We build joints for a large robot manufacturer. It reviews our supply terms every year, so the joint's housing and shaft are frozen, and each motor must fit without matching or rework on our line. We need a frameless motor: a stator ring that we bond into our aluminium housing, and a rotor that turns inside it, bonded on our hollow shaft. Shaft, bearings, drive and cables are ours.

The stator goes in rear end first, against a shoulder. The rotor follows from the front. We solder on three phase leads and plug in one signal lead. The closed joint is dry but greasy, and its housing reaches 70 °C. The arm is guided by hand, so the motor must turn smoothly without current.

The maker is a small-motor firm with machining, moulding, winding, potting, electronics assembly and test. Its suppliers cover castings, stampings, gears, magnets, circuit boards, springs, cables, heat treatment and plating.

| Need | Target or limit |
|---|---|
| Continuous output | 0.55 N m at 3,500 rpm (201 W) |
| Peak torque | 1.65 N m for 2 s, up to 1,000 rpm |
| Supply | 48 V DC; three-phase synchronous drive, 5 A rms continuous, 16 A rms peak |
| Cogging | under 15 mN m |
| Stator seat | 69 js9, for a 69 H8 bore; rear shoulder bored 66.5 mm |
| Rotor seat | 42 H8, for a 42 h7 shaft |
| Length, fitted together, without leads | 25 mm at most |
| Mass | 270 g at most |
| Rotor position error from our joint | 0.1 mm radial, ±0.5 mm axial |
| Insulation | thermal class 155 (F) |
| Signals | three commutation signals at 5 V; winding temperature |
| Volume | 6,000 a year |

# The design

**1. What the frozen seats leave**

Everything has to fit between a 42 mm shaft and a 69 mm housing: 13.5 mm of radius for rotor, gap, copper and steel. Peak torque is a pull of 1.65 / 0.0246 m = 67 N at the air gap. The structure carries that easily. The hard parts are flux, heat and voltage.

Our customer's joint may put the rotor 0.1 mm off centre. I set the gap at the magnet crowns to 0.4 mm, so 0.3 mm remains at the worst side. A smaller gap would give more flux, but less room for our own errors.

**2. Eighteen teeth, twenty poles**

Cogging decides this. 18 teeth and 12 poles repeat 36 times a turn, with a winding factor of 0.866. 18 and 20 repeat 180 times, so each pulse is small, and the factor is 0.945. The pattern also repeats twice round the ring, so radial pulls balance.

12 teeth and 10 poles would double the flux per pole. The yoke, 1.9 mm at its thinnest, would need 3.8 mm, and the slots are only 6.2 mm deep.

The price is frequency: 3,500 / 60 × 10 = 583 Hz. That calls for thin sheet, so the core is 0.35 mm M270-35A.

**3. Teeth wound open, then closed into a ring**

A one-piece ring would have to be wound through its slot openings. A winding needle needs a wide opening, and wide openings raise cogging. I split the core into 18 T-shaped segments, wind them while they are open, and close them. The opening can then be 0.7 mm.

Each segment is 30 sheets, 10.5 mm long. Half-round tongues of 0.4 mm radius level the segments as they close face to face. Each outer seam is laser welded, 8 mm long and 0.4 mm deep after grinding.

**4. Forty turns a tooth**

- At 4.4 A rms (6.22 A peak), 0.55 N m needs a linkage of 0.55 / (1.5 × 10 × 6.22) = 5.9 mWb.
- I estimate a mean gap field of 0.64 T. Over a pole of 7.7 × 10.5 mm that is 0.052 mWb.
- Turns in series: 5.9 / (0.945 × 0.052) = 120, or 40 on each of three teeth. The links between them cost half a turn on two teeth, which leaves 119.

The tooth is 4.2 mm wide, but its two stud holes leave 3.2 mm: 0.052 mWb / (3.2 × 10.5 mm²) = 1.55 T. The yoke at the seams carries half the flux at 1.3 T.

Three neighbouring teeth are wound from one wire of 0.4 × 0.5 mm, the middle one the other way. This leaves 12 wire ends where single coils would leave 36. Two opposite groups run in parallel, so each wire carries 2.2 A, or 11 A/mm². About 4.9 m of wire gives 0.0172 × 4.9 / 0.2 = 0.42 ohm per group, and the same between lines.

**5. Keeping copper off steel in a crowded slot**

Moulded skirts along the tooth would be too thin to fill, so the jobs are split. Glass-filled PPS insulators form the coil's ends, with 0.8 mm walls. Class F film, polyester faced with aramid paper and 0.25 mm thick, covers the tooth sides and laps both insulators by 0.7 mm. The nearest turns of neighbouring coils stay 0.6 mm apart, which lets resin through.

**6. Magnets bonded without a band**

Twenty N50SH magnets sit on a magnetic stainless sleeve with a 1.69 mm wall. A magnet's centrifugal pull at 3,500 rpm is 0.0013 kg × 0.0236 m × 366² = 4 N on about 130 mm² of adhesive, so it needs no band. A 0.2 mm band would widen the magnetic gap and cost about 9% of the field under the crowns (1.55 / 2.1 against 1.55 / 2.3).

Each crown falls away to the sides for a smooth back EMF. The 0.15 mm adhesive film is set by spacer beads and takes up the difference in expansion. I estimate 15 MPa at the magnets' ends over 100 K, still to be tested.

The magnets are 20 mm long over a 10.5 mm core. At home the rotor stands 1 mm toward the board, so they overhang by 5.75 mm in front and 3.75 mm behind. The ends add some flux and serve as the sensor track, which saves the length of a code disc.

**7. One ring board joins the coils and senses the rotor**

Loose crossovers between 12 wire ends would each have to be insulated and tied down. An FR4 ring, 65 mm outside and 1.2 mm thick, takes all 12 in plated holes, and its inner copper rings form the phases and the star point. Its 50.8 mm bore clears the magnets by 1 mm.

Three vertical Hall latches hang under it, 60° apart, which is 120 electrical degrees. They sense the radial field, in which the rotor is far stronger than the winding. Each lies over a slot between two coil groups. Two pegs key the board between insulator flanges, so that the sensors are timed to the teeth.

A thermistor hangs between two coils. The customer's phase leads are soldered to the joints U1, V1 and W1. An eight-way side-entry socket carries the signals. It and the board also have room for an incremental sensor and its regulator.

**8. Resin for heat, grinding for the seat**

Varnish would leave air between coil and steel. Epoxy of 1.5 W/mK, poured under vacuum, fills the slots and holds the board. A cone behind the board leads the rotor into the bore.

A welded ring of stampings cannot be trusted to js9. The sheets carry 0.3 mm extra on the back, and the band is ground true to the bore after potting. The rear ledge stays free of resin for the housing's shoulder. The rear resin is 66 mm across, 0.25 mm clear of it all round.

**Making the pieces**

- Laminations: one progressive die stamps and interlocks over three million a year. Every thirtieth sheet is pierced, so the stacks separate.
- Insulators and pegs: injection moulded, with draft on the insulators' flanges.
- Liners: laser cut on their backing, folded hot.
- Coils: wound from one length over three open segments.
- Board: etched, routed and reflowed in a panel with break-off tabs. The coil holes stay free of solder.
- Sleeve: turned from tube; 6,000 a year justifies no forming tool.
- Bought: magnets, adhesive, resin, latches, thermistor, socket, solder.

**Putting it together**

1. Press the insulators into each stack; stick on two liners.
2. Wind six groups of three. Close them into halves, then a ring on a mandrel; weld.
3. Solder the thermistor to the reflowed board and press in the pegs.
4. Thread the wire ends through the board, lower it, crop, solder and test the winding.
5. Pot, cure 3 h at 80 °C, grind the band.
6. Bond the magnets, polarity alternating, in a spacing jig.
7. Run rotor and stator together on a fixture, then pack them apart.

The customer fits the rotor on guides against the magnets' pull. A potted stator is replaced, not repaired.

**Check against the brief**

- Continuous output: to be tested. The estimate is 0.55 N m at 4.4 A. Back EMF at 3,500 rpm is 0.55 × 366 / (3 × 4.4) = 15.3 V rms, or 21.6 V peak, of the 27.7 V that 48 V gives a phase.
- Peak torque: to be tested; estimated at 13.8 A. Copper loss is 3 × 13.8² × 0.21 = 120 W at 20 °C, or 184 W at 155 °C, into about 20 J/K, so 2 s adds 12 to 18 K.
- Supply: currents within limits by estimate; to be tested.
- Cogging: to be tested.
- Stator seat: met, 69 js9 ground. The largest ring in the smallest bore interferes by 0.037 mm, so the housing should be warmed; 50 K opens it by 0.08 mm. Whether the customer's line can do that is still to be asked.
- Rotor seat: met, 42 H8.
- Length: met, 4.4 + 10.5 + 4.6 + 1.2 + 1.3 (socket) = 22.0 mm. The rotor lies within it.
- Mass: met, 240 g.
- Position error: met. 0.3 mm of gap remains, less at most 0.08 mm of play in the two bonded seats, and at least 3.25 mm of magnet overhang.
- Insulation: to be tested. Wire, film, insulators and resin are class F or better; the FR4 board's grade has still to be proved at that class, and so has the temperature reached at a 70 °C housing.
- Signals: provided. Switching angles are to be tested; at peak current the winding shifts them by an estimated 3 electrical degrees.
- Grease: to be tested. Resin covers the coils and latches, but the socket and solder joints on top of the board are exposed.
- Volume: not shown yet. The tooling above suits it, but the hours for 36,000 wound groups a year and the number of potting moulds have to be worked out. Laser welding and cutting also need a supplier, as the brief lists none.

Weak spots that stay open: 11 A/mm² relies on a good bond to the housing, whose heat path must be calculated with the customer before release. The sleeve works near saturation. Voltage is short at top speed, above all with cold magnets, so peak torque is for low speed only. The winding's resistance and inductance must still be added to the back EMF; if too little is left at 3,500 rpm, the coils need fewer turns and more of the 5 A.

design.py (build123d, millimetres) builds the pieces and their assembly, and ends with product, the parts list, where each made piece names the folder of its shop programs. Its other words: bodies: what moves as one, the first standing still; joins: how the copies of a body hold; joints: a tree, each at 0 in the pose drawn; flexible: thin and springy; cables: drawn only; order: each copy with the way it comes from, and how far; show: about six seconds of the product at work; stands: false if it is held, hung or bolted down; mounted: what a wall, door or bench holds; comes_out: pulls right out; hosted: borne by the machine named in part_of; part_of: the larger machine; in_place: wound, tied or threaded where it sits; yearly: how many are made in a year; spec: the ratings, loads, sizes and flows of such a product; drives: what moves each axis.

FILE: design.py
"""Frameless inner-rotor torque motor, 70 mm class: 18 teeth, 20 poles, 48 V, 0.55 N m."""
import functools
import math

from build123d import *


# Stator pieces have z along the axis, toward the board, and 0 in the middle of the core; a tooth points along +x.
# Clock angles run clockwise, seen from the board, from the tooth under the W2 joint.

# Core
TEETH = 18
TOOTH_PITCH = 360 / TEETH
CORE_D = 69                         # js9 seat for the joint's housing, ground true to the bore on the welded and potted ring
CORE_STOCK = 0.3                    # stamped so much larger on each side
BORE_D = 49.6
SHEET, SHEETS = 0.35, 30
CORE_L = SHEETS * SHEET
CORE_END = CORE_L / 2
SLOT_OPENING = 0.7
TOOTH_W = 4.2
TIP = 0.4                           # the shoe tapers to this, so that little flux leaks across the slot
SHOE_X, YOKE_X = 25.8, 32           # the tooth's neck, from shoe to yoke
TONGUE_AT, TONGUE_R, TONGUE_PLAY = 33.4, 0.4, 0.02  # half round: it leads the segments level as they close face to face
SEAM_V = 0.1                        # the groove that the laser follows along each seam; the weld metal that fills its middle is not drawn
PIT_D, PEG_D, PEG_H = 0.8, 0.82, 0.2  # half-sheared interlocks: each peg is pressed into the next sheet's pit
YOKE_PEG_X, YOKE_PEG_Y, TOOTH_PEG_X = 33.1, 2.2, 29
PEGS = [(TOOTH_PEG_X, 0), (YOKE_PEG_X, YOKE_PEG_Y), (YOKE_PEG_X, -YOKE_PEG_Y)]
STUD_HOLE, STUD_PITCH = 1, 4.4      # two holes through the stack take the insulators
STUDS = [(TOOTH_PEG_X + side * STUD_PITCH / 2, 0) for side in (-1, 1)]
PUNCH_R = 0.2

LINER, LINER_PLAY = 0.25, 0.02      # the film, and its adhesive
LINER_SHOE, LINER_YOKE = 4, 5.2     # how far its legs reach from the tooth's middle
CUFF, REBATE_H = 0.7, 0.9           # it laps both insulators, in a rebate that allows for a stack 0.3 long or short
COIL_IN, COIL_OUT = SHOE_X + LINER_PLAY + LINER, YOKE_X - LINER_PLAY - LINER
COIL_SEAT = TOOTH_W / 2 + LINER_PLAY + LINER
WALL, WALL_DRAFT = 0.8, 0.5         # insulators
SADDLE_H, SADDLE_R = 1.2, 0.3
FLANGE_H, FLANGE_W = 3.4, 6
STUD_D, STUD_H, STUD_LEAD = 1.06, 1.6, 0.3  # pressed into the stack
GATE_W, GATE_H, GATE_STUB = 1.5, 0.6, 0.2  # on the shoe flange; the resin covers what is left of it
RIM_D, RIM_EDGE, RIM_GAP = 66.2, 0.2, 0.2  # the pale rim at the foot of the front resin end

# Winding: 40 turns a tooth, three teeth from one wire; between lines 0.42 ohm; 0.55 N m at 4.4 A and 1.65 N m at 13.8 A with warm magnets
WIRE_W, WIRE_T = 0.4, 0.5
ENAMEL = 0.05                       # grade 2, class H, both sides together; the wire is drawn bare, with this gap between turns
TURN_PITCH, LAYER_PITCH = WIRE_W + ENAMEL, WIRE_T + ENAMEL
LAYERS = [range(0, 12), range(10, 0, -1), range(2, 12), range(10, 2, -1)]  # the places that each layer fills
FIRST_X = (COIL_IN + COIL_OUT - (len(LAYERS[0]) - 1) * TURN_PITCH) / 2
NARROW_PLACES, NARROW_LAYERS = 3, 3  # the coil is thinner next to the shoe
GROUP = 3                           # coils in series
GROUPS = TEETH // GROUP
CORNER_R, LEAD_R = 0.6, 0.75        # inside the first layer; bends of the leads and links
FINISH_Y = -0.7                     # where the last lead turns toward its joint

# Potting: cast under vacuum round the welded core and under the board
RESIN_D = 66
FRONT_H, REAR_H = 4.6, 4.4
FRONT_DRAFT, DRAFT = 2, 1
REAR_EDGE, REAR_LEAD = 0.3, 0.7
FRONT_LEAD = 1.2                    # a cone from the board's bore leads the rotor in
SKIN = 0.1                          # over the core's front ledge; the rear ledge is bare, for the housing's shoulder
RIBS, RIB_W, RIB_H, RIB_D = 2 * TEETH, 1.2, 1.2, 67.2
RIB_LEAN, RIB_ROOT = 0.2, 0.3

# Board
BOARD_D, BOARD_BORE, BOARD_T = 65, 50.8, 1.2
BOARD_Z = CORE_END + FRONT_H
BOARD_TOP = BOARD_Z + BOARD_T
TAB_CLOCKS = (0, 40, 180, 220)      # where it was broken from its panel
BITES, BITE_D, BITE_PITCH = 5, 0.6, 1.6  # half holes of a tab; their pitch in degrees
BITE_CLOCKS = [clock + (k - (BITES - 1) / 2) * BITE_PITCH for clock in TAB_CLOCKS for k in range(BITES)]
JOINT_R = 28.8
GROUP_CLOCKS = [k * GROUP * TOOTH_PITCH for k in range(GROUPS)]
JOINT_CLOCKS = [clock + end * (GROUP - 1) * TOOTH_PITCH for clock in GROUP_CLOCKS for end in (0, 1)]
JOINT_HOLE, DOME_D, DOME_H = 1.2, 3.2, 1.2
WETTING = 0.02                      # between solder or resin and what it wets
LEAD_TOP = BOARD_TOP + DOME_H / 2   # the wire ends are stripped, threaded through the board while long, and cropped to this
PILOT_CLOCKS = (50, 250)            # two black pegs centre the board and time its sensors to the teeth
PILOT_HOLE, PILOT_D, PILOT_DOME = 2, 2.02, 0.4
CRUSH_RIBS, CRUSH_D, CRUSH_W = 3, 2.2, 0.4  # the shank shuts the hole against the resin; its ribs grip in a hole drilled large
FOOT_T, FOOT_LEAD = 1, 0.3          # a peg's foot keys between the outer flanges of two insulators
FOOT_IN, FOOT_BAR, FOOT_OUT, FOOT_STEM, FOOT_W = 27.4, 30.4, 32.5, 2.6, 7
NTC_CLOCK, NTC_R, NTC_PITCH = 110, 26.7, 1.6
NTC_HOLE, NTC_DOME_D, NTC_DOME_H = 0.6, 1.3, 0.6
NTC_L, NTC_W, NTC_H, NTC_EDGE, NTC_LEAD, NTC_Z = 2.3, 1, 1.4, 0.4, 0.25, 7.2
# The latches sense the radial field, over slots between two coil groups: 80 to 115 mT from the rotor within 1 mm of its home,
# and 6 mT from the winding at 13.8 A, which moves all three edges alike, by 3 electrical degrees
HALL_CLOCKS, HALL_R = (170, 230, 290), 27.6  # C, B and A, 120 electrical degrees apart: they switch with the line voltages W-U, V-W and U-V
HALL_L, HALL_W, HALL_H, HALL_SPAN, HALL_PITCH = 2.9, 1.9, 1, 2.9, 1.9  # SOT-23W, under the board
BYPASS_R, BYPASS_L, BYPASS_W, BYPASS_H = 30.2, 2, 1, 0.8  # the room of each latch's capacitor
TEST_CLOCKS = (200, 290, 320)       # rows of three test pads
HALL_LEG_W, HALL_LEG_T = 0.4, 0.15
SOCKET_CLOCK, SOCKET_R = 27, 28.2
SOCKET_L, SOCKET_W, SOCKET_H, SOCKET_WALL = 6, 3.2, 1.3, 0.25
WAYS, WAY_PITCH, CONTACT = 8, 0.6, 0.2
TAIL_L, TAIL_X = 0.6, -1.2
SENSOR_CLOCK, SENSOR_R = 350, 27.7
REGULATOR_CLOCK, REGULATOR_R = 14, 29.6

# Rotor
POLES = 20
POLE_PITCH = 360 / POLES
ROTOR_BORE = 42.02                  # 42 H8 for the joint's shaft, in the middle of its tolerance
SLEEVE_D, SLEEVE_EDGE, SLEEVE_BREAK = 45.4, 0.3, 0.2
ROTOR_D, ROTOR_L = 48.8, 20
ROTOR_HOME = 1                      # at work it stands this far toward the board, where the incremental sensor gets its field
GLUE = 0.15                         # set by glass beads in a toughened adhesive: 15 MPa at the magnets' ends over 100 K
MAGNET_W, MAGNET_SIDE, MAGNET_EDGE = 6.5, 0.8, 0.3
BEAD_H = 0.5                        # of the adhesive between two magnets

STATOR_ROLL, ROTOR_ROLL = 10, -15
ROTOR_OUT = 42

STANDING, HANGING = (Align.CENTER, Align.CENTER, Align.MIN), (Align.CENTER, Align.CENTER, Align.MAX)


def polar(radius, angle):
    return radius * math.cos(math.radians(angle)), radius * math.sin(math.radians(angle))


def clocked(clock, radius=0, z=0):
    return Rot(0, 0, -clock) * Pos(radius, 0, z)


def beside(x, pitch, inset):
    """y at which a line across at x comes within inset of the radius that lies half a pitch on."""
    half = math.radians(pitch / 2)
    return x * math.tan(half) - inset / math.cos(half)


def slot_edge(x, inset=0.0):
    return beside(x, TOOTH_PITCH, inset)


def lean(height, angle):
    return height * math.tan(math.radians(angle))


# Core

@functools.cache
def lamination_outline(stock=0):
    """The T: a yoke with a tongue on one edge and a groove on the other, the tooth and its shoe. Stock is left on the back for grinding."""
    half, back = TOOTH_PITCH / 2, CORE_D / 2 + stock
    tip = polar(BORE_D / 2, half - math.degrees(math.asin(SLOT_OPENING / BORE_D)))
    heel = tip[0] + TIP
    side = [tip, (heel, slot_edge(heel, SLOT_OPENING / 2)), (SHOE_X, TOOTH_W / 2), (YOKE_X, TOOTH_W / 2),
            (YOKE_X, slot_edge(YOKE_X)), polar(back, half)]
    with BuildSketch() as outline:
        with BuildLine():
            upper = Polyline(side)
            lower = Polyline([(x, -y) for x, y in side])
            ThreePointArc(upper @ 0, (BORE_D / 2, 0), lower @ 0)
            ThreePointArc(upper @ 1, (back, 0), lower @ 1)
        make_face()
        chamfer(outline.vertices().group_by(Axis.X)[-1], SEAM_V + stock)
        fillet(outline.vertices().filter_by(lambda v: abs(abs(v.Y) - TOOTH_W / 2) < 1e-6), PUNCH_R)
        with Locations(polar(TONGUE_AT, half)):
            Circle(TONGUE_R)
        with Locations(polar(TONGUE_AT, -half)):
            Circle(TONGUE_R + TONGUE_PLAY, mode=Mode.SUBTRACT)
    return outline.sketch


def make_lamination():
    with BuildPart() as sheet:
        extrude(lamination_outline(), SHEET, dir=(0, 0, 1))
        with Locations(STUDS):
            Hole(STUD_HOLE / 2)
        with BuildSketch(Plane.XY.offset(SHEET)):
            with Locations(PEGS):
                Circle(PEG_D / 2)
        extrude(amount=PEG_H)
        with BuildSketch():
            with Locations(PEGS):
                Circle(PIT_D / 2)
        extrude(amount=PEG_H, mode=Mode.SUBTRACT)
    return sheet.part


def make_end_lamination():
    """Every thirtieth sheet from the same die is pierced: it takes the pegs of its own stack and offers none to the next."""
    with BuildPart() as sheet:
        extrude(lamination_outline(), SHEET, dir=(0, 0, 1))
        with Locations(STUDS):
            Hole(STUD_HOLE / 2)
        with Locations(PEGS):
            Hole(PIT_D / 2)
    return sheet.part


# Insulation

def make_slot_liner():
    """A channel of film, stuck along one side of a tooth and over the seams to both insulators."""
    inner, outer, back = COIL_IN - LINER, COIL_OUT + LINER, COIL_SEAT - LINER
    with BuildPart() as liner:
        with BuildSketch() as channel:
            Polygon((inner, back), (outer, back), (outer, LINER_YOKE), (COIL_OUT, LINER_YOKE), (COIL_OUT, COIL_SEAT),
                    (COIL_IN, COIL_SEAT), (COIL_IN, LINER_SHOE), (inner, LINER_SHOE), align=None)
            fillet(channel.vertices().group_by(Axis.Y)[0], 2 * LINER)
            fillet(channel.vertices().group_by(Axis.Y)[1].filter_by(lambda v: abs(v.Y - COIL_SEAT) < 1e-6), LINER)
        extrude(amount=CORE_END + CUFF, both=True)
    return liner.part


@functools.cache
def rebates():
    """The room of the liners' cuffs on both sides of an insulator."""
    with BuildPart() as room:
        with Locations([((SHOE_X + YOKE_X) / 2, side * (TOOTH_W + FLANGE_W) / 2) for side in (1, -1)]):
            Box(YOKE_X - SHOE_X, FLANGE_W, REBATE_H, align=STANDING)
    return room.part


@functools.cache
def bobbin_end(yoke_flange_h):
    """A saddle as wide as the tooth, between two flanges; z = 0 lies on the end of a tooth."""
    with BuildPart() as end:
        with BuildSketch(Plane.YZ.offset(COIL_IN - WALL / 2)) as saddle:
            Rectangle(TOOTH_W, SADDLE_H, align=(Align.CENTER, Align.MIN))
            fillet(saddle.vertices().group_by(Axis.Y)[-1], SADDLE_R)
        extrude(amount=COIL_OUT - COIL_IN + WALL)
        for x, height in ((COIL_IN - WALL / 2, FLANGE_H), (COIL_OUT + WALL / 2, yoke_flange_h)):
            with BuildSketch():
                with Locations((x, 0)):
                    Rectangle(WALL, FLANGE_W)
            extrude(amount=height, taper=WALL_DRAFT)
    return end.part


@functools.cache
def front_bobbin_end():
    """Its outer flange carries the board, and a rim at its foot covers the yoke."""
    corner = slot_edge(YOKE_X, RIM_GAP / 2)
    x, y = polar(RIM_D / 2, TOOTH_PITCH / 2 - math.degrees(RIM_GAP / RIM_D))
    with BuildPart() as end:
        with BuildSketch():
            with BuildLine():
                Polyline((x, y), (YOKE_X, corner), (YOKE_X, -corner), (x, -y))
                ThreePointArc((x, -y), (RIM_D / 2, 0), (x, y))
            make_face()
        extrude(amount=WALL, dir=(0, 0, 1))
        chamfer(end.edges().filter_by(GeomType.CIRCLE).sort_by(Axis.Z)[-1], RIM_EDGE)
        add(bobbin_end(FRONT_H))
    return end.part


def insulator(end):
    cuffs = rebates()
    with BuildPart() as whole:
        add(end)
        add(cuffs, mode=Mode.SUBTRACT)
        with Locations(STUDS):
            Cylinder(STUD_D / 2, STUD_H, align=HANGING)
        chamfer(whole.edges().group_by(Axis.Z)[0], STUD_LEAD)
    return whole.part


def make_front_insulator():
    return insulator(front_bobbin_end())


def make_rear_insulator():
    return insulator(bobbin_end(FLANGE_H))


# Winding

TURNS = [(FIRST_X + place * TURN_PITCH, (layer + 0.5) * LAYER_PITCH) for layer, places in enumerate(LAYERS) for place in places]
LAST_X, TOP_LIFT = TURNS[-1]
FINISH_X, START_Y = LAST_X - TURN_PITCH, COIL_SEAT + TURNS[0][1]
SADDLE_Z = CORE_END + SADDLE_H
LINK_Z = SADDLE_Z + TOP_LIFT
LEAD_Z = LINK_Z + LAYER_PITCH
LINK_Y = (polar(LAST_X, TOOTH_PITCH)[0] - FIRST_X) / math.sin(math.radians(TOOTH_PITCH))  # where the wire turns toward the next tooth
START_LEAD = [(JOINT_R, 0), (FIRST_X, 0), (FIRST_X, START_Y)]
FINISH_LEAD = [(FINISH_X, -COIL_SEAT - TOP_LIFT), (FINISH_X, FINISH_Y), (JOINT_R, 0)]


def far_end(tooth):
    """The end at which a coil steps from place to place and hands the wire on: rear, front, rear, so the middle coil runs the other way."""
    return 1 if tooth % 2 else -1


def coil_corners(tooth):
    """Point, bend radius and step along the tooth of each corner of one coil, with the lead or link at each end."""
    far = far_end(tooth)
    if tooth == 0:
        corners = [((JOINT_R, 0, LEAD_TOP), 0, 0), *(((x, y, LEAD_Z), LEAD_R, 0) for x, y in START_LEAD)]
    else:
        corners = [((FIRST_X, START_Y, -far * LINK_Z), LEAD_R, 0)]
    for (last_x, last_lift), (x, lift) in zip(TURNS, TURNS[1:]):
        y, z, r = COIL_SEAT + lift, far * (SADDLE_Z + lift), CORNER_R + lift
        corners += [((last_x, COIL_SEAT + last_lift, z), CORNER_R + last_lift, 0), ((last_x, -y, z), r, x - last_x),
                    ((x, -y, -z), r, 0), ((x, y, -z), r, 0)]
    corners.append(((LAST_X, y, z), r, 0))
    if tooth < GROUP - 1:
        return [*corners, ((LAST_X, LINK_Y, z), LEAD_R, 0)]
    rise, *lead = [(*point, LEAD_Z) for point in FINISH_LEAD]
    return [*corners, ((LAST_X, -y, z), r, -TURN_PITCH), (rise, r + LAYER_PITCH, 0),
            *((point, LEAD_R, 0) for point in lead), ((JOINT_R, 0, LEAD_TOP), 0, 0)]


def wire_moves():
    """The wire's start, and for each straight: its way and length, then the side, angle, radius and step along the tooth of the bend that follows."""
    points, radii, steps = zip(*((Vector(point).rotate(Axis.Z, -tooth * TOOTH_PITCH), radius, Vector(polar(step, -tooth * TOOTH_PITCH)))
                                 for tooth in range(GROUP) for point, radius, step in coil_corners(tooth)))
    legs = [b - a - step for a, b, step in zip(points, points[1:], steps)]
    moves, used = [], 0
    for leg, onward, radius, step in zip(legs, legs[1:], radii[1:], steps[1:]):
        way, angle = leg.normalized(), leg.get_angle(onward)
        back = lean(radius, angle / 2)
        moves.append((way, leg.length - used - back, (onward - way * way.dot(onward)).normalized(), angle, radius, step))
        used = back
    return points[0], [*moves, (legs[-1].normalized(), legs[-1].length - used, None, 0, 0, None)]


def make_phase_coil():
    """Three teeth wound from one wire, without a joint. Its section is extruded along each straight and revolved, or swept along a helix, round each bend."""
    start, moves = wire_moves()
    way, _, side, *_ = moves[0]
    with BuildSketch(Plane(start, x_dir=side, z_dir=way)) as wire:
        Rectangle(WIRE_T, WIRE_W)
    section = wire.sketch.face()
    skin = [section]
    for way, length, side, angle, radius, step in moves:
        skin += Shell.extrude(section.outer_wire(), way * length).faces()
        section = Pos(way * length) * section
        if not angle:
            break
        pivot = Axis(section.center() + side * radius, way.cross(side))
        if step.length:
            helix = Edge.make_helix(step.length * 360 / angle, step.length, radius, lefthand=step.dot(pivot.direction) < 0)
            skin += Solid.sweep(section.outer_wire(), Plane(pivot.position, x_dir=-side, z_dir=step) * helix, make_solid=False, is_frenet=True).faces()
        else:
            skin += Shell.revolve(section.outer_wire(), angle, pivot).faces()
        section = Pos(step) * section.rotate(pivot, angle)
    with BuildPart() as wound:
        add(Solid(Shell([*skin, section])), clean=False)
    return wound.part


# Potting

@functools.cache
def wound_tooth():
    """The room of one tooth with its insulation and turns."""
    # The resin that soaks in between the turns is left out
    front, rear = (offset(end, WETTING, kind=Kind.INTERSECTION) for end in (front_bobbin_end(), bobbin_end(FLANGE_H)))
    step = FIRST_X + NARROW_PLACES * TURN_PITCH - WIRE_W / 2 - ENAMEL
    with BuildPart() as room:
        for start, end, layers in ((COIL_IN - LINER / 2, step, NARROW_LAYERS), (step, COIL_OUT + LINER / 2, len(LAYERS))):
            build = layers * LAYER_PITCH + LINER_PLAY
            with BuildSketch(Plane.YZ.offset(start)):
                RectangleRounded(2 * (COIL_SEAT + build), 2 * (SADDLE_Z + build), build - LAYER_PITCH / 2)
            extrude(amount=end - start)
        extrude(Plane.XY.offset(-CORE_END) * lamination_outline(), CORE_L, dir=(0, 0, 1))
        with BuildSketch():
            with Locations((SHOE_X, 0)):
                Rectangle(COIL_IN - SHOE_X, 2 * LINER_SHOE, align=(Align.MIN, Align.CENTER))
            with Locations((YOKE_X, 0)):
                Rectangle(YOKE_X - COIL_OUT, 2 * LINER_YOKE, align=(Align.MAX, Align.CENTER))
        extrude(amount=CORE_END + CUFF, both=True)
        with Locations((COIL_IN - WALL, 0)):
            Box(2 * GATE_STUB, GATE_W + 2 * WETTING, CORE_L + 2 * (GATE_H + WETTING))
        with Locations(Pos(0, 0, CORE_END)):
            add(front)
        with Locations(Pos(0, 0, -CORE_END) * Rot(180, 0, 0)):
            add(rear)
    return room.part


@functools.cache
def group_leads():
    """The room of one group's two leads and two links."""
    link = [(LAST_X, LINK_Y), tuple(Vector(FIRST_X, START_Y).rotate(Axis.Z, -TOOTH_PITCH))[:2]]
    last = GROUP - 1
    runs = [(0, START_LEAD, CORE_END, LEAD_Z), *((tooth, link, far_end(tooth) * CORE_END, far_end(tooth) * LINK_Z) for tooth in range(last)),
            (last, FINISH_LEAD, CORE_END, LEAD_Z), (last, [FINISH_LEAD[0], (FINISH_X, 0)], CORE_END, -LINK_Z)]
    with BuildPart() as room:
        for tooth, plan, start, level in runs:
            with BuildSketch(Plane.XY.offset(start)):
                with Locations(clocked(tooth * TOOTH_PITCH)):
                    for a, b in zip(plan, plan[1:]):
                        SlotCenterPoint((Vector(a) + Vector(b)) / 2, b, 2 * WIRE_W)
            extrude(amount=level + math.copysign(LAYER_PITCH / 2, level) - start, dir=(0, 0, 1))
        with Locations([clocked(clock, JOINT_R, BOARD_Z) for clock in JOINT_CLOCKS[:2]]):
            Cylinder(JOINT_HOLE / 2, BOARD_Z - LEAD_Z, align=HANGING)
    return room.part


@functools.cache
def potted_rooms():
    """All that stands in the resin."""
    latch, bypass = Box(HALL_SPAN, HALL_L, HALL_H, align=HANGING), Box(BYPASS_W, BYPASS_L, BYPASS_H, align=HANGING)
    foot = extrude(peg_foot(), FOOT_T, dir=(0, 0, -1))
    return [*(clocked(k * TOOTH_PITCH) * wound_tooth() for k in range(TEETH)), *(clocked(clock) * group_leads() for clock in GROUP_CLOCKS),
            *(clocked(clock, radius, BOARD_Z) * part for clock in HALL_CLOCKS for radius, part in ((HALL_R, latch), (BYPASS_R, bypass))),
            *(clocked(clock, z=BOARD_Z) * foot for clock in PILOT_CLOCKS), clocked(NTC_CLOCK, NTC_R, NTC_Z) * make_thermistor()]


@functools.cache
def resin_body():
    """What the potting mould encloses: a ring with a lead-in at each end of its bore, and ribs on the front ledge."""
    bore, rim, ledge, back = BORE_D / 2, RESIN_D / 2, CORE_D / 2 - SEAM_V, -CORE_END - REAR_H
    with BuildPart() as body:
        with BuildSketch(Plane.XZ) as section:
            Polygon((bore + lean(REAR_H, DRAFT), back), (rim - lean(REAR_H, DRAFT), back), (rim, -CORE_END), (rim, CORE_END),
                    (ledge, CORE_END), (ledge, CORE_END + SKIN), (rim, CORE_END + SKIN), (rim - lean(FRONT_H, FRONT_DRAFT), BOARD_Z),
                    (BOARD_BORE / 2, BOARD_Z), (bore + lean(FRONT_H - FRONT_LEAD, DRAFT), BOARD_Z - FRONT_LEAD),
                    (bore, CORE_END), (bore, -CORE_END), align=None)
            chamfer(section.vertices().group_by(Axis.Y)[0].sort_by(Axis.X)[0], REAR_LEAD)
            fillet(section.vertices().group_by(Axis.Y)[0].sort_by(Axis.X)[-1], REAR_EDGE)
        revolve(axis=Axis.Z)
        with BuildSketch(Plane.XZ) as gusset:
            Polygon((rim - RIB_ROOT, CORE_END), (RIB_D / 2, CORE_END), (RIB_D / 2 - RIB_LEAN, CORE_END + RIB_H / 2),
                    (rim - RIB_ROOT, CORE_END + RIB_H), align=None)
        rib = extrude(gusset.sketch, RIB_W / 2, both=True, mode=Mode.PRIVATE)
        with PolarLocations(0, RIBS, start_angle=180 / RIBS):
            add(rib)
    return body.part


def make_potting():
    """Two rings joined through the slots."""
    body, rooms = resin_body(), potted_rooms()
    with BuildPart() as potting:
        add(body)
        add(rooms, mode=Mode.SUBTRACT)
    return potting.part


# Board and what is soldered to it

def ntc_places():
    return [clocked(NTC_CLOCK, NTC_R) * Pos(0, side * NTC_PITCH / 2) for side in (1, -1)]


def make_board():
    with BuildPart() as board:
        with BuildSketch():
            Circle(BOARD_D / 2)
            Circle(BOARD_BORE / 2, mode=Mode.SUBTRACT)
            for places, d in (([clocked(clock, BOARD_D / 2) for clock in BITE_CLOCKS], BITE_D), (ntc_places(), NTC_HOLE),
                              ([clocked(clock, JOINT_R) for clock in JOINT_CLOCKS], JOINT_HOLE),
                              ([clocked(clock, JOINT_R) for clock in PILOT_CLOCKS], PILOT_HOLE)):
                with Locations(places):
                    Circle(d / 2, mode=Mode.SUBTRACT)
        extrude(amount=BOARD_T)
    return board.part


@functools.cache
def peg_foot():
    """A T: its tongue goes between two outer flanges, and its shoulders bear on their inner faces."""
    with BuildSketch() as foot:
        for start, width in ((FOOT_IN, FOOT_STEM), (FOOT_BAR, FOOT_W)):
            with Locations((start, 0)):
                Rectangle(FOOT_OUT - start, width, align=(Align.MIN, Align.CENTER))
        with Locations([clocked(side * TOOTH_PITCH / 2, COIL_OUT) for side in (1, -1)]):
            Rectangle(2 * WALL, FLANGE_W, align=(Align.MIN, Align.CENTER), mode=Mode.SUBTRACT)
    return foot.sketch


def make_board_peg():
    """Pressed into the board from below; z = 0 is the board's underside."""
    with BuildPart() as peg:
        extrude(peg_foot(), FOOT_T, dir=(0, 0, -1))
        chamfer(peg.edges().group_by(Axis.Z)[0], FOOT_LEAD)
        with Locations((JOINT_R, 0)):
            Cylinder(PILOT_D / 2, BOARD_T + PILOT_DOME, align=STANDING)
        fillet(peg.edges().group_by(Axis.Z)[-1], PILOT_DOME)
        with Locations((JOINT_R, 0)), PolarLocations((CRUSH_D - CRUSH_W) / 2, CRUSH_RIBS):
            Cylinder(CRUSH_W / 2, BOARD_T - FOOT_LEAD, align=STANDING)
            with Locations((0, 0, BOARD_T - FOOT_LEAD)):
                Cone(CRUSH_W / 2, 0, FOOT_LEAD, align=STANDING)
    return peg.part


def solder_dome(d, height, hole, wire):
    """Solder that fills a plated hole and stands in a dome over a wire's end; z = 0 is the board's top."""
    with BuildPart() as dome:
        with BuildSketch(Plane.XZ):
            with BuildLine():
                Polyline((0, height), (0, -BOARD_T), (hole / 2 - WETTING, -BOARD_T), (hole / 2 - WETTING, 0), (d / 2, 0))
                TangentArc((0, height), (d / 2, 0), tangent=(1, 0))
            make_face()
        revolve(axis=Axis.Z)
        extrude(Plane.XY.offset(-BOARD_T) * wire, BOARD_T + height / 2, mode=Mode.SUBTRACT)
    return dome.part


def make_coil_joint():
    return solder_dome(DOME_D, DOME_H, JOINT_HOLE, Circle(math.hypot(WIRE_W, WIRE_T) / 2 + WETTING))


def make_thermistor_joint():
    return solder_dome(NTC_DOME_D, NTC_DOME_H, NTC_HOLE, Circle(NTC_LEAD / 2 + WETTING))


@functools.cache
def make_thermistor():
    """A bead that hangs from the board by its two leads, and goes down between two coils with it."""
    top = BOARD_TOP + NTC_DOME_H / 2 - NTC_Z
    with BuildPart() as thermistor:
        with BuildSketch():
            SlotOverall(NTC_L, NTC_W, rotation=90)
        extrude(amount=NTC_H / 2, both=True)
        fillet(thermistor.edges().group_by(Axis.Z)[0], NTC_EDGE)
        with GridLocations(0, NTC_PITCH, 1, 2):
            Cylinder(NTC_LEAD / 2, top, align=STANDING)
    return thermistor.part


def make_hall_latch():
    """SOT-23W, standing on z = 0; its upright Hall plate senses the field along x."""
    with BuildPart() as latch:
        Box(HALL_W, HALL_L, HALL_H, align=STANDING)
        leg = (HALL_SPAN - HALL_W) / 2
        x = (HALL_SPAN - leg) / 2
        with Locations((x, HALL_PITCH / 2), (x, -HALL_PITCH / 2), (-x, 0)):
            Box(leg, HALL_LEG_W, HALL_LEG_T, align=STANDING)
    return latch.part


def make_signal_socket():
    """Side entry: the mouth faces +x, the solder tails lie in a notch behind."""
    mouth, depth = WAYS * WAY_PITCH + 2 * SOCKET_WALL, SOCKET_W / 2
    with BuildPart() as socket:
        Box(SOCKET_W, SOCKET_L, SOCKET_H, align=STANDING)
        with Locations((depth / 2, 0, SOCKET_WALL)):
            Box(depth, mouth, SOCKET_H - 2 * SOCKET_WALL, align=STANDING, mode=Mode.SUBTRACT)
        with Locations((-depth, 0)):
            Box(2 * TAIL_L, mouth, SOCKET_H, align=STANDING, mode=Mode.SUBTRACT)
        with Locations((TAIL_X, 0)), GridLocations(0, WAY_PITCH, 1, WAYS):
            Box(TAIL_L, CONTACT, SOCKET_H - SOCKET_WALL, align=STANDING)
        with Locations((0, 0, SOCKET_H / 2)), GridLocations(0, WAY_PITCH, 1, WAYS):
            Box(depth - CONTACT, CONTACT, CONTACT, align=(Align.MIN, Align.CENTER, Align.CENTER))
    return socket.part


# Rotor

def make_rotor_sleeve():
    with BuildPart() as sleeve:
        with BuildSketch():
            Circle(SLEEVE_D / 2)
            Circle(ROTOR_BORE / 2, mode=Mode.SUBTRACT)
        extrude(amount=ROTOR_L / 2, both=True)
        chamfer(sleeve.edges().filter_by(GeomType.CIRCLE).group_by(SortBy.RADIUS)[0], SLEEVE_EDGE)
        chamfer(sleeve.edges().filter_by(GeomType.CIRCLE).group_by(SortBy.RADIUS)[-1], SLEEVE_BREAK)
    return sleeve.part


def make_magnet():
    """An arc tile whose crown falls away to the sides, for a sinusoidal back EMF."""
    seat, y = SLEEVE_D / 2 + GLUE, MAGNET_W / 2
    foot = math.sqrt(seat ** 2 - y ** 2)
    with BuildPart() as magnet:
        with BuildSketch():
            with BuildLine():
                ThreePointArc((foot, -y), (seat, 0), (foot, y))
                Line((foot, y), (foot + MAGNET_SIDE, y))
                ThreePointArc((foot + MAGNET_SIDE, y), (ROTOR_D / 2, 0), (foot + MAGNET_SIDE, -y))
                Line((foot + MAGNET_SIDE, -y), (foot, -y))
            make_face()
        extrude(amount=ROTOR_L / 2, both=True)
        fillet(magnet.edges(), MAGNET_EDGE)
    return magnet.part


def make_adhesive_bead():
    """What is squeezed out from under two magnets and cures between them."""
    side = [(x, beside(x, POLE_PITCH, MAGNET_W / 2)) for x in (SLEEVE_D / 2, SLEEVE_D / 2 + BEAD_H)]
    with BuildPart() as bead:
        with BuildSketch():
            Polygon(*((x, -y) for x, y in side), *reversed(side), align=None)
        extrude(amount=ROTOR_L / 2 - MAGNET_EDGE, both=True)
    return bead.part


if __name__ == "__main__":
    axis = Plane((0, 0, CORE_D / 2), x_dir=(0, 0, 1), z_dir=(-1, 0, 0)).location
    stator = axis * clocked(STATOR_ROLL)
    rotor = axis * clocked(ROTOR_ROLL, z=ROTOR_OUT)
    teeth = [stator * clocked(k * TOOTH_PITCH) for k in range(TEETH)]
    poles = [rotor * clocked(k * POLE_PITCH) for k in range(POLES)]
    lamination, end_lamination, liner = make_lamination(), make_end_lamination(), make_slot_liner()
    front_insulator, rear_insulator = make_front_insulator(), make_rear_insulator()
    phase_coil, board_peg = make_phase_coil(), make_board_peg()
    coil_joint, thermistor_joint, hall_latch = make_coil_joint(), make_thermistor_joint(), make_hall_latch()
    magnet, adhesive_bead = make_magnet(), make_adhesive_bead()
    assembly = Compound(children=[
        *[tooth * Pos(0, 0, k * SHEET - CORE_END) * lamination for tooth in teeth for k in range(SHEETS - 1)],  # Lamination
        *[tooth * Pos(0, 0, CORE_END - SHEET) * end_lamination for tooth in teeth],  # End lamination
        *[tooth * Rot(side, 0, 0) * liner for tooth in teeth for side in (0, 180)],  # Slot liner
        *[tooth * Pos(0, 0, CORE_END) * front_insulator for tooth in teeth],  # Front insulator
        *[tooth * Pos(0, 0, -CORE_END) * Rot(180, 0, 0) * rear_insulator for tooth in teeth],  # Rear insulator
        *[tooth * phase_coil for tooth in teeth[0::GROUP]],  # Phase coil
        stator * make_potting(),  # Potting-1
        stator * Pos(0, 0, BOARD_Z) * make_board(),  # Board-1
        *[stator * clocked(clock, z=BOARD_Z) * board_peg for clock in PILOT_CLOCKS],  # Board peg
        *[stator * clocked(clock, JOINT_R, BOARD_TOP) * coil_joint for clock in JOINT_CLOCKS],  # Coil joint
        stator * clocked(NTC_CLOCK, NTC_R, NTC_Z) * make_thermistor(),  # Thermistor-1
        *[stator * place * Pos(0, 0, BOARD_TOP) * thermistor_joint for place in ntc_places()],  # Thermistor joint
        *[stator * clocked(clock, HALL_R, BOARD_Z) * Rot(180, 0, 0) * hall_latch for clock in HALL_CLOCKS],  # Hall latch
        stator * clocked(SOCKET_CLOCK, SOCKET_R, BOARD_TOP) * make_signal_socket(),  # Signal socket-1
        rotor * make_rotor_sleeve(),  # Rotor sleeve-1
        *[pole * magnet for pole in poles[0::2]],  # North magnet
        *[pole * magnet for pole in poles[1::2]],  # South magnet
        *[pole * clocked(POLE_PITCH / 2) * adhesive_bead for pole in poles],  # Adhesive bead
    ])


def sheet_of(tooth, k):
    return f"End lamination-{tooth + 1}" if k == SHEETS - 1 else f"Lamination-{tooth * (SHEETS - 1) + k + 1}"


def coil_of(tooth):
    return f"Phase coil-{tooth // GROUP + 1}"


def insulators_of(tooth):
    return f"Front insulator-{tooth + 1}", f"Rear insulator-{tooth + 1}"


def liners_of(tooth):
    return f"Slot liner-{2 * tooth + 1}", f"Slot liner-{2 * tooth + 2}"


def copies(name, count):
    return [f"{name}-{k + 1}" for k in range(count)]


def clockwise(clock):
    """The way round the stator at a clock angle."""
    up, aside = polar(1, STATOR_ROLL + clock)
    return [0, -up, -aside]


def segment_joins(tooth):
    front, rear = insulators_of(tooth)
    middle = sheet_of(tooth, SHEETS // 2)
    return [*([sheet_of(tooth, k), sheet_of(tooth, k + 1), "press"] for k in range(SHEETS - 1)),
            [front, sheet_of(tooth, SHEETS - 1), "press"], [rear, sheet_of(tooth, 0), "press"],
            *([liner, middle, "glue"] for liner in liners_of(tooth)),
            # Laser weld along the outer seam, 8 long and 0.4 deep once ground, at 4 J/mm, while a collet shuts the ring on a mandrel in its bore
            [middle, sheet_of((tooth + 1) % TEETH, SHEETS // 2), "weld"],
            *(["Potting-1", name, "glue"] for name in (sheet_of(tooth, 0), front, rear))]


def segment_steps(tooth):
    front, rear = insulators_of(tooth)
    return {"group": f"segment {tooth + 1}", "steps": [
        # The die does this: it presses each blank onto the last in its throat, and a finished stack drops out
        {"put": [sheet_of(tooth, SHEETS - 1)]},
        *({"put": [sheet_of(tooth, k)], "from": REAR, "travel": 1} for k in reversed(range(SHEETS - 1))),
        {"put": [front], "from": FRONT, "travel": 3},
        {"put": [rear], "from": REAR, "travel": 3},
        *({"put": [liner], "from": clockwise(tooth * TOOTH_PITCH + side), "travel": 6} for liner, side in zip(liners_of(tooth), (180, 0)))]}


def closed_up(names, first, teeth_each):
    """Each comes square onto the seam of the one before."""
    return [{"put": [f"@{names[0]}"]},
            *({"put": [f"@{name}"], "from": clockwise((first + k * teeth_each - 0.5) * TOOTH_PITCH), "travel": 40} for k, name in enumerate(names[1:], 1))]


def group_steps(group):
    first = group * GROUP
    return {"group": f"group {group + 1}", "steps": [
        *closed_up([f"segment {first + k + 1}" for k in range(GROUP)], first, 1), {"put": [coil_of(first)], "in_place": "wound"}]}


def half_steps(half):
    first = half * GROUPS // 2
    return {"group": f"half {half + 1}", "steps": closed_up([f"group {first + k + 1}" for k in range(GROUPS // 2)], first * GROUP, GROUP)}


def magnet_step(pole):
    """A magnet is laid on from outside, so that it wipes no adhesive off its seat."""
    up, aside = polar(1, ROTOR_ROLL + pole * POLE_PITCH)
    return {"put": [MAGNETS[pole]], "from": [0, -aside, up], "travel": 3}


FRONT, REAR = [-1, 0, 0], [1, 0, 0]
ROTOR_STROKE = ROTOR_OUT - ROTOR_HOME
MAGNETS = [f"{('North', 'South')[pole % 2]} magnet-{pole // 2 + 1}" for pole in range(POLES)]
BEADS = copies("Adhesive bead", POLES)
PILOTS = copies("Board peg", len(PILOT_CLOCKS))
COIL_ENDS = [coil_of(round(clock / TOOTH_PITCH)) for clock in JOINT_CLOCKS]

product = {
    "name": "Frameless inner-rotor torque motor -10",
    "yearly": 6000,
    "part_of": "robot joint",
    "stands": False,
    "mounted": [sheet_of(tooth, SHEETS // 2) for tooth in range(TEETH)],  # the housing holds the whole steel band
    "pieces": {
        "Lamination": {"folder": "lamination", "material": "electrical steel M270-35A", "finish": "steel"},
        "End lamination": {"folder": "end_lamination", "material": "electrical steel M270-35A", "finish": "steel"},
        "Slot liner": {"folder": "slot_liner", "material": "PET", "finish": "#e8e4d8 plastic"},  # self-adhesive class F polyester film faced with aramid paper
        "Front insulator": {"folder": "front_insulator", "material": "PPS-GF40", "finish": "#b4bab0 plastic"},
        "Rear insulator": {"folder": "rear_insulator", "material": "PPS-GF40", "finish": "#b4bab0 plastic"},
        # The enamelled wire is soft while it is wound, and rigid once it is potted
        "Phase coil": {"folder": "phase_coil", "material": "copper", "finish": "copper", "flexible": True},
        # The compound is bought. It is poured at 10 mbar into the maker's potting mould, which centres on the steel, and cured 3 h at 80 C;
        # the shop's moulding press is no way to make it, as its webs are thinner than that fills
        "Potting": {"bought": "two-part epoxy potting compound, black, 1.5 W/mK, class H", "material": "epoxy resin", "finish": "#1c1c21 plastic", "grams": 18},
        "Board": {"folder": "board", "material": "FR4", "finish": "#101c1f plastic"},
        "Board peg": {"folder": "board_peg", "material": "PPS-GF40", "finish": "black plastic"},
        "Coil joint": {"bought": "solder SAC305", "material": "tin", "finish": "tin", "grams": 0.05},
        "Thermistor joint": {"bought": "solder wire SAC305 0.5", "material": "tin", "finish": "tin", "grams": 0.005},
        "Thermistor": {"bought": "NTC bead thermistor 10k B3435", "finish": "black plastic", "grams": 0.02},
        "Hall latch": {"bought": "vertical Hall latch A1260 SOT-23W 5 V, in-plane sensing", "finish": "black plastic", "grams": 0.01},
        "Signal socket": {"bought": "side-entry SMD socket, 8 ways, 0.6 pitch, 30 V 0.2 A", "finish": "#59656b plastic", "grams": 0.04},
        "Rotor sleeve": {"folder": "rotor_sleeve", "material": "stainless steel 430", "finish": "stainless steel"},
        "North magnet": {"bought": "NdFeB arc magnet N50SH 20 x 6.5 x 1.55, nickel plated, north out", "material": "NdFeB", "finish": "bright nickel", "grams": 1.3},
        "South magnet": {"bought": "NdFeB arc magnet N50SH 20 x 6.5 x 1.55, nickel plated, south out", "material": "NdFeB", "finish": "bright nickel", "grams": 1.3},
        "Adhesive bead": {"bought": "toughened two-part epoxy resin for bonding magnets, shear modulus 0.3 GPa, 0.15 spacer beads, 155 C", "material": "epoxy resin", "finish": "#5d687c plastic", "grams": 0.008},
    },
    "bodies": {"stator": ["Potting-1"], "rotor": ["Rotor sleeve-1", *MAGNETS, *BEADS]},
    "joins": [
        *(join for tooth in range(TEETH) for join in segment_joins(tooth)),
        *([f"Coil joint-{k + 1}", other, "solder"] for k, end in enumerate(COIL_ENDS) for other in (end, "Board-1")),
        *([joint, other, "solder"] for joint in copies("Thermistor joint", 2) for other in ("Thermistor-1", "Board-1")),
        *([part, "Board-1", "solder"] for part in ["Signal socket-1", *copies("Hall latch", len(HALL_CLOCKS))]),
        *([peg, "Board-1", "press"] for peg in PILOTS),
        *(["Potting-1", name, "glue"] for name in ["Board-1", *copies("Phase coil", GROUPS)]),
        *([name, "Rotor sleeve-1", "glue"] for name in MAGNETS + BEADS),
    ],
    # The slide is the fitter's move, made once; at work the buyer's shaft and bearings hold the rotor, and it only turns, without end
    "joints": [{"name": "rotor", "type": "turn-slide", "on": "stator", "moves": "rotor", "at": [0, 0, CORE_D / 2], "axis": REAR,
                "range": {"slide": [0, ROTOR_STROKE]}, "hosted": True, "comes_out": True}],
    # Direct drive: all 18 coils act on all 20 magnets
    "drives": [{"joint": "rotor.turn", "by": ["Phase coil-1", "North magnet-1"], "rated": 0.55, "peak": 1.65, "speed": 21000}],
    # The kit has no leads: they are the buyer's, like the drive, the shaft and the bearings.
    # 48 V, 4.4 A rated and 13.8 A peak, from the buyer's three-phase drive, which also stops it: soldered to the joints U1, V1 and W1;
    #   from there through the board's inner rings, two groups of three coils in parallel, and the star ring.
    # 5 V, 22 mA, from the same drive through the signal socket: three Hall latches, and the incremental sensor behind a 3.3 V regulator.
    # The socket also carries Hall A to C, incremental A and B and the thermistor back to the drive.
    "cables": [],
    "order": [
        *(segment_steps(tooth) for tooth in range(TEETH)),
        *map(group_steps, range(GROUPS)),
        *map(half_steps, range(2)),
        *closed_up(["half 1", "half 2"], 0, TEETH // 2),
        {"group": "board", "steps": [{"put": ["Board-1"]}, {"put": copies("Hall latch", len(HALL_CLOCKS)), "from": REAR, "travel": 3},
                                     {"put": ["Signal socket-1"], "from": FRONT, "travel": 3},
                                     {"put": ["Thermistor-1"], "from": REAR, "travel": 5},
                                     {"put": copies("Thermistor joint", 2), "in_place": "poured"},  # melted in with an iron
                                     {"put": PILOTS, "from": REAR, "travel": 3}]},
        {"put": ["@board"], "from": FRONT, "travel": 8},
        {"put": copies("Coil joint", len(JOINT_CLOCKS)), "in_place": "poured"},  # melted in with an iron
        {"put": ["Potting-1"], "in_place": "poured"},  # then the band is ground
        {"group": "rotor", "steps": [{"put": ["Rotor sleeve-1"]}, *map(magnet_step, range(POLES)), {"put": BEADS, "in_place": "poured"}]},
        {"put": ["@rotor"], "from": FRONT, "travel": 25},  # the two are packed apart
    ],
    "show": [{"move": {"rotor.slide": ROTOR_STROKE}, "seconds": 1.5}, {"move": {"rotor.turn": 400}, "seconds": 3, "steady": True},
             {"move": {"rotor.turn": 300}, "seconds": 1.5}],
    "spec": {"grams": 240, "volts": 48, "watts": 201, "size": [None, CORE_D, CORE_D], "loads": [{"joint": "rotor.turn", "newton_metres": 1.65}]},
}
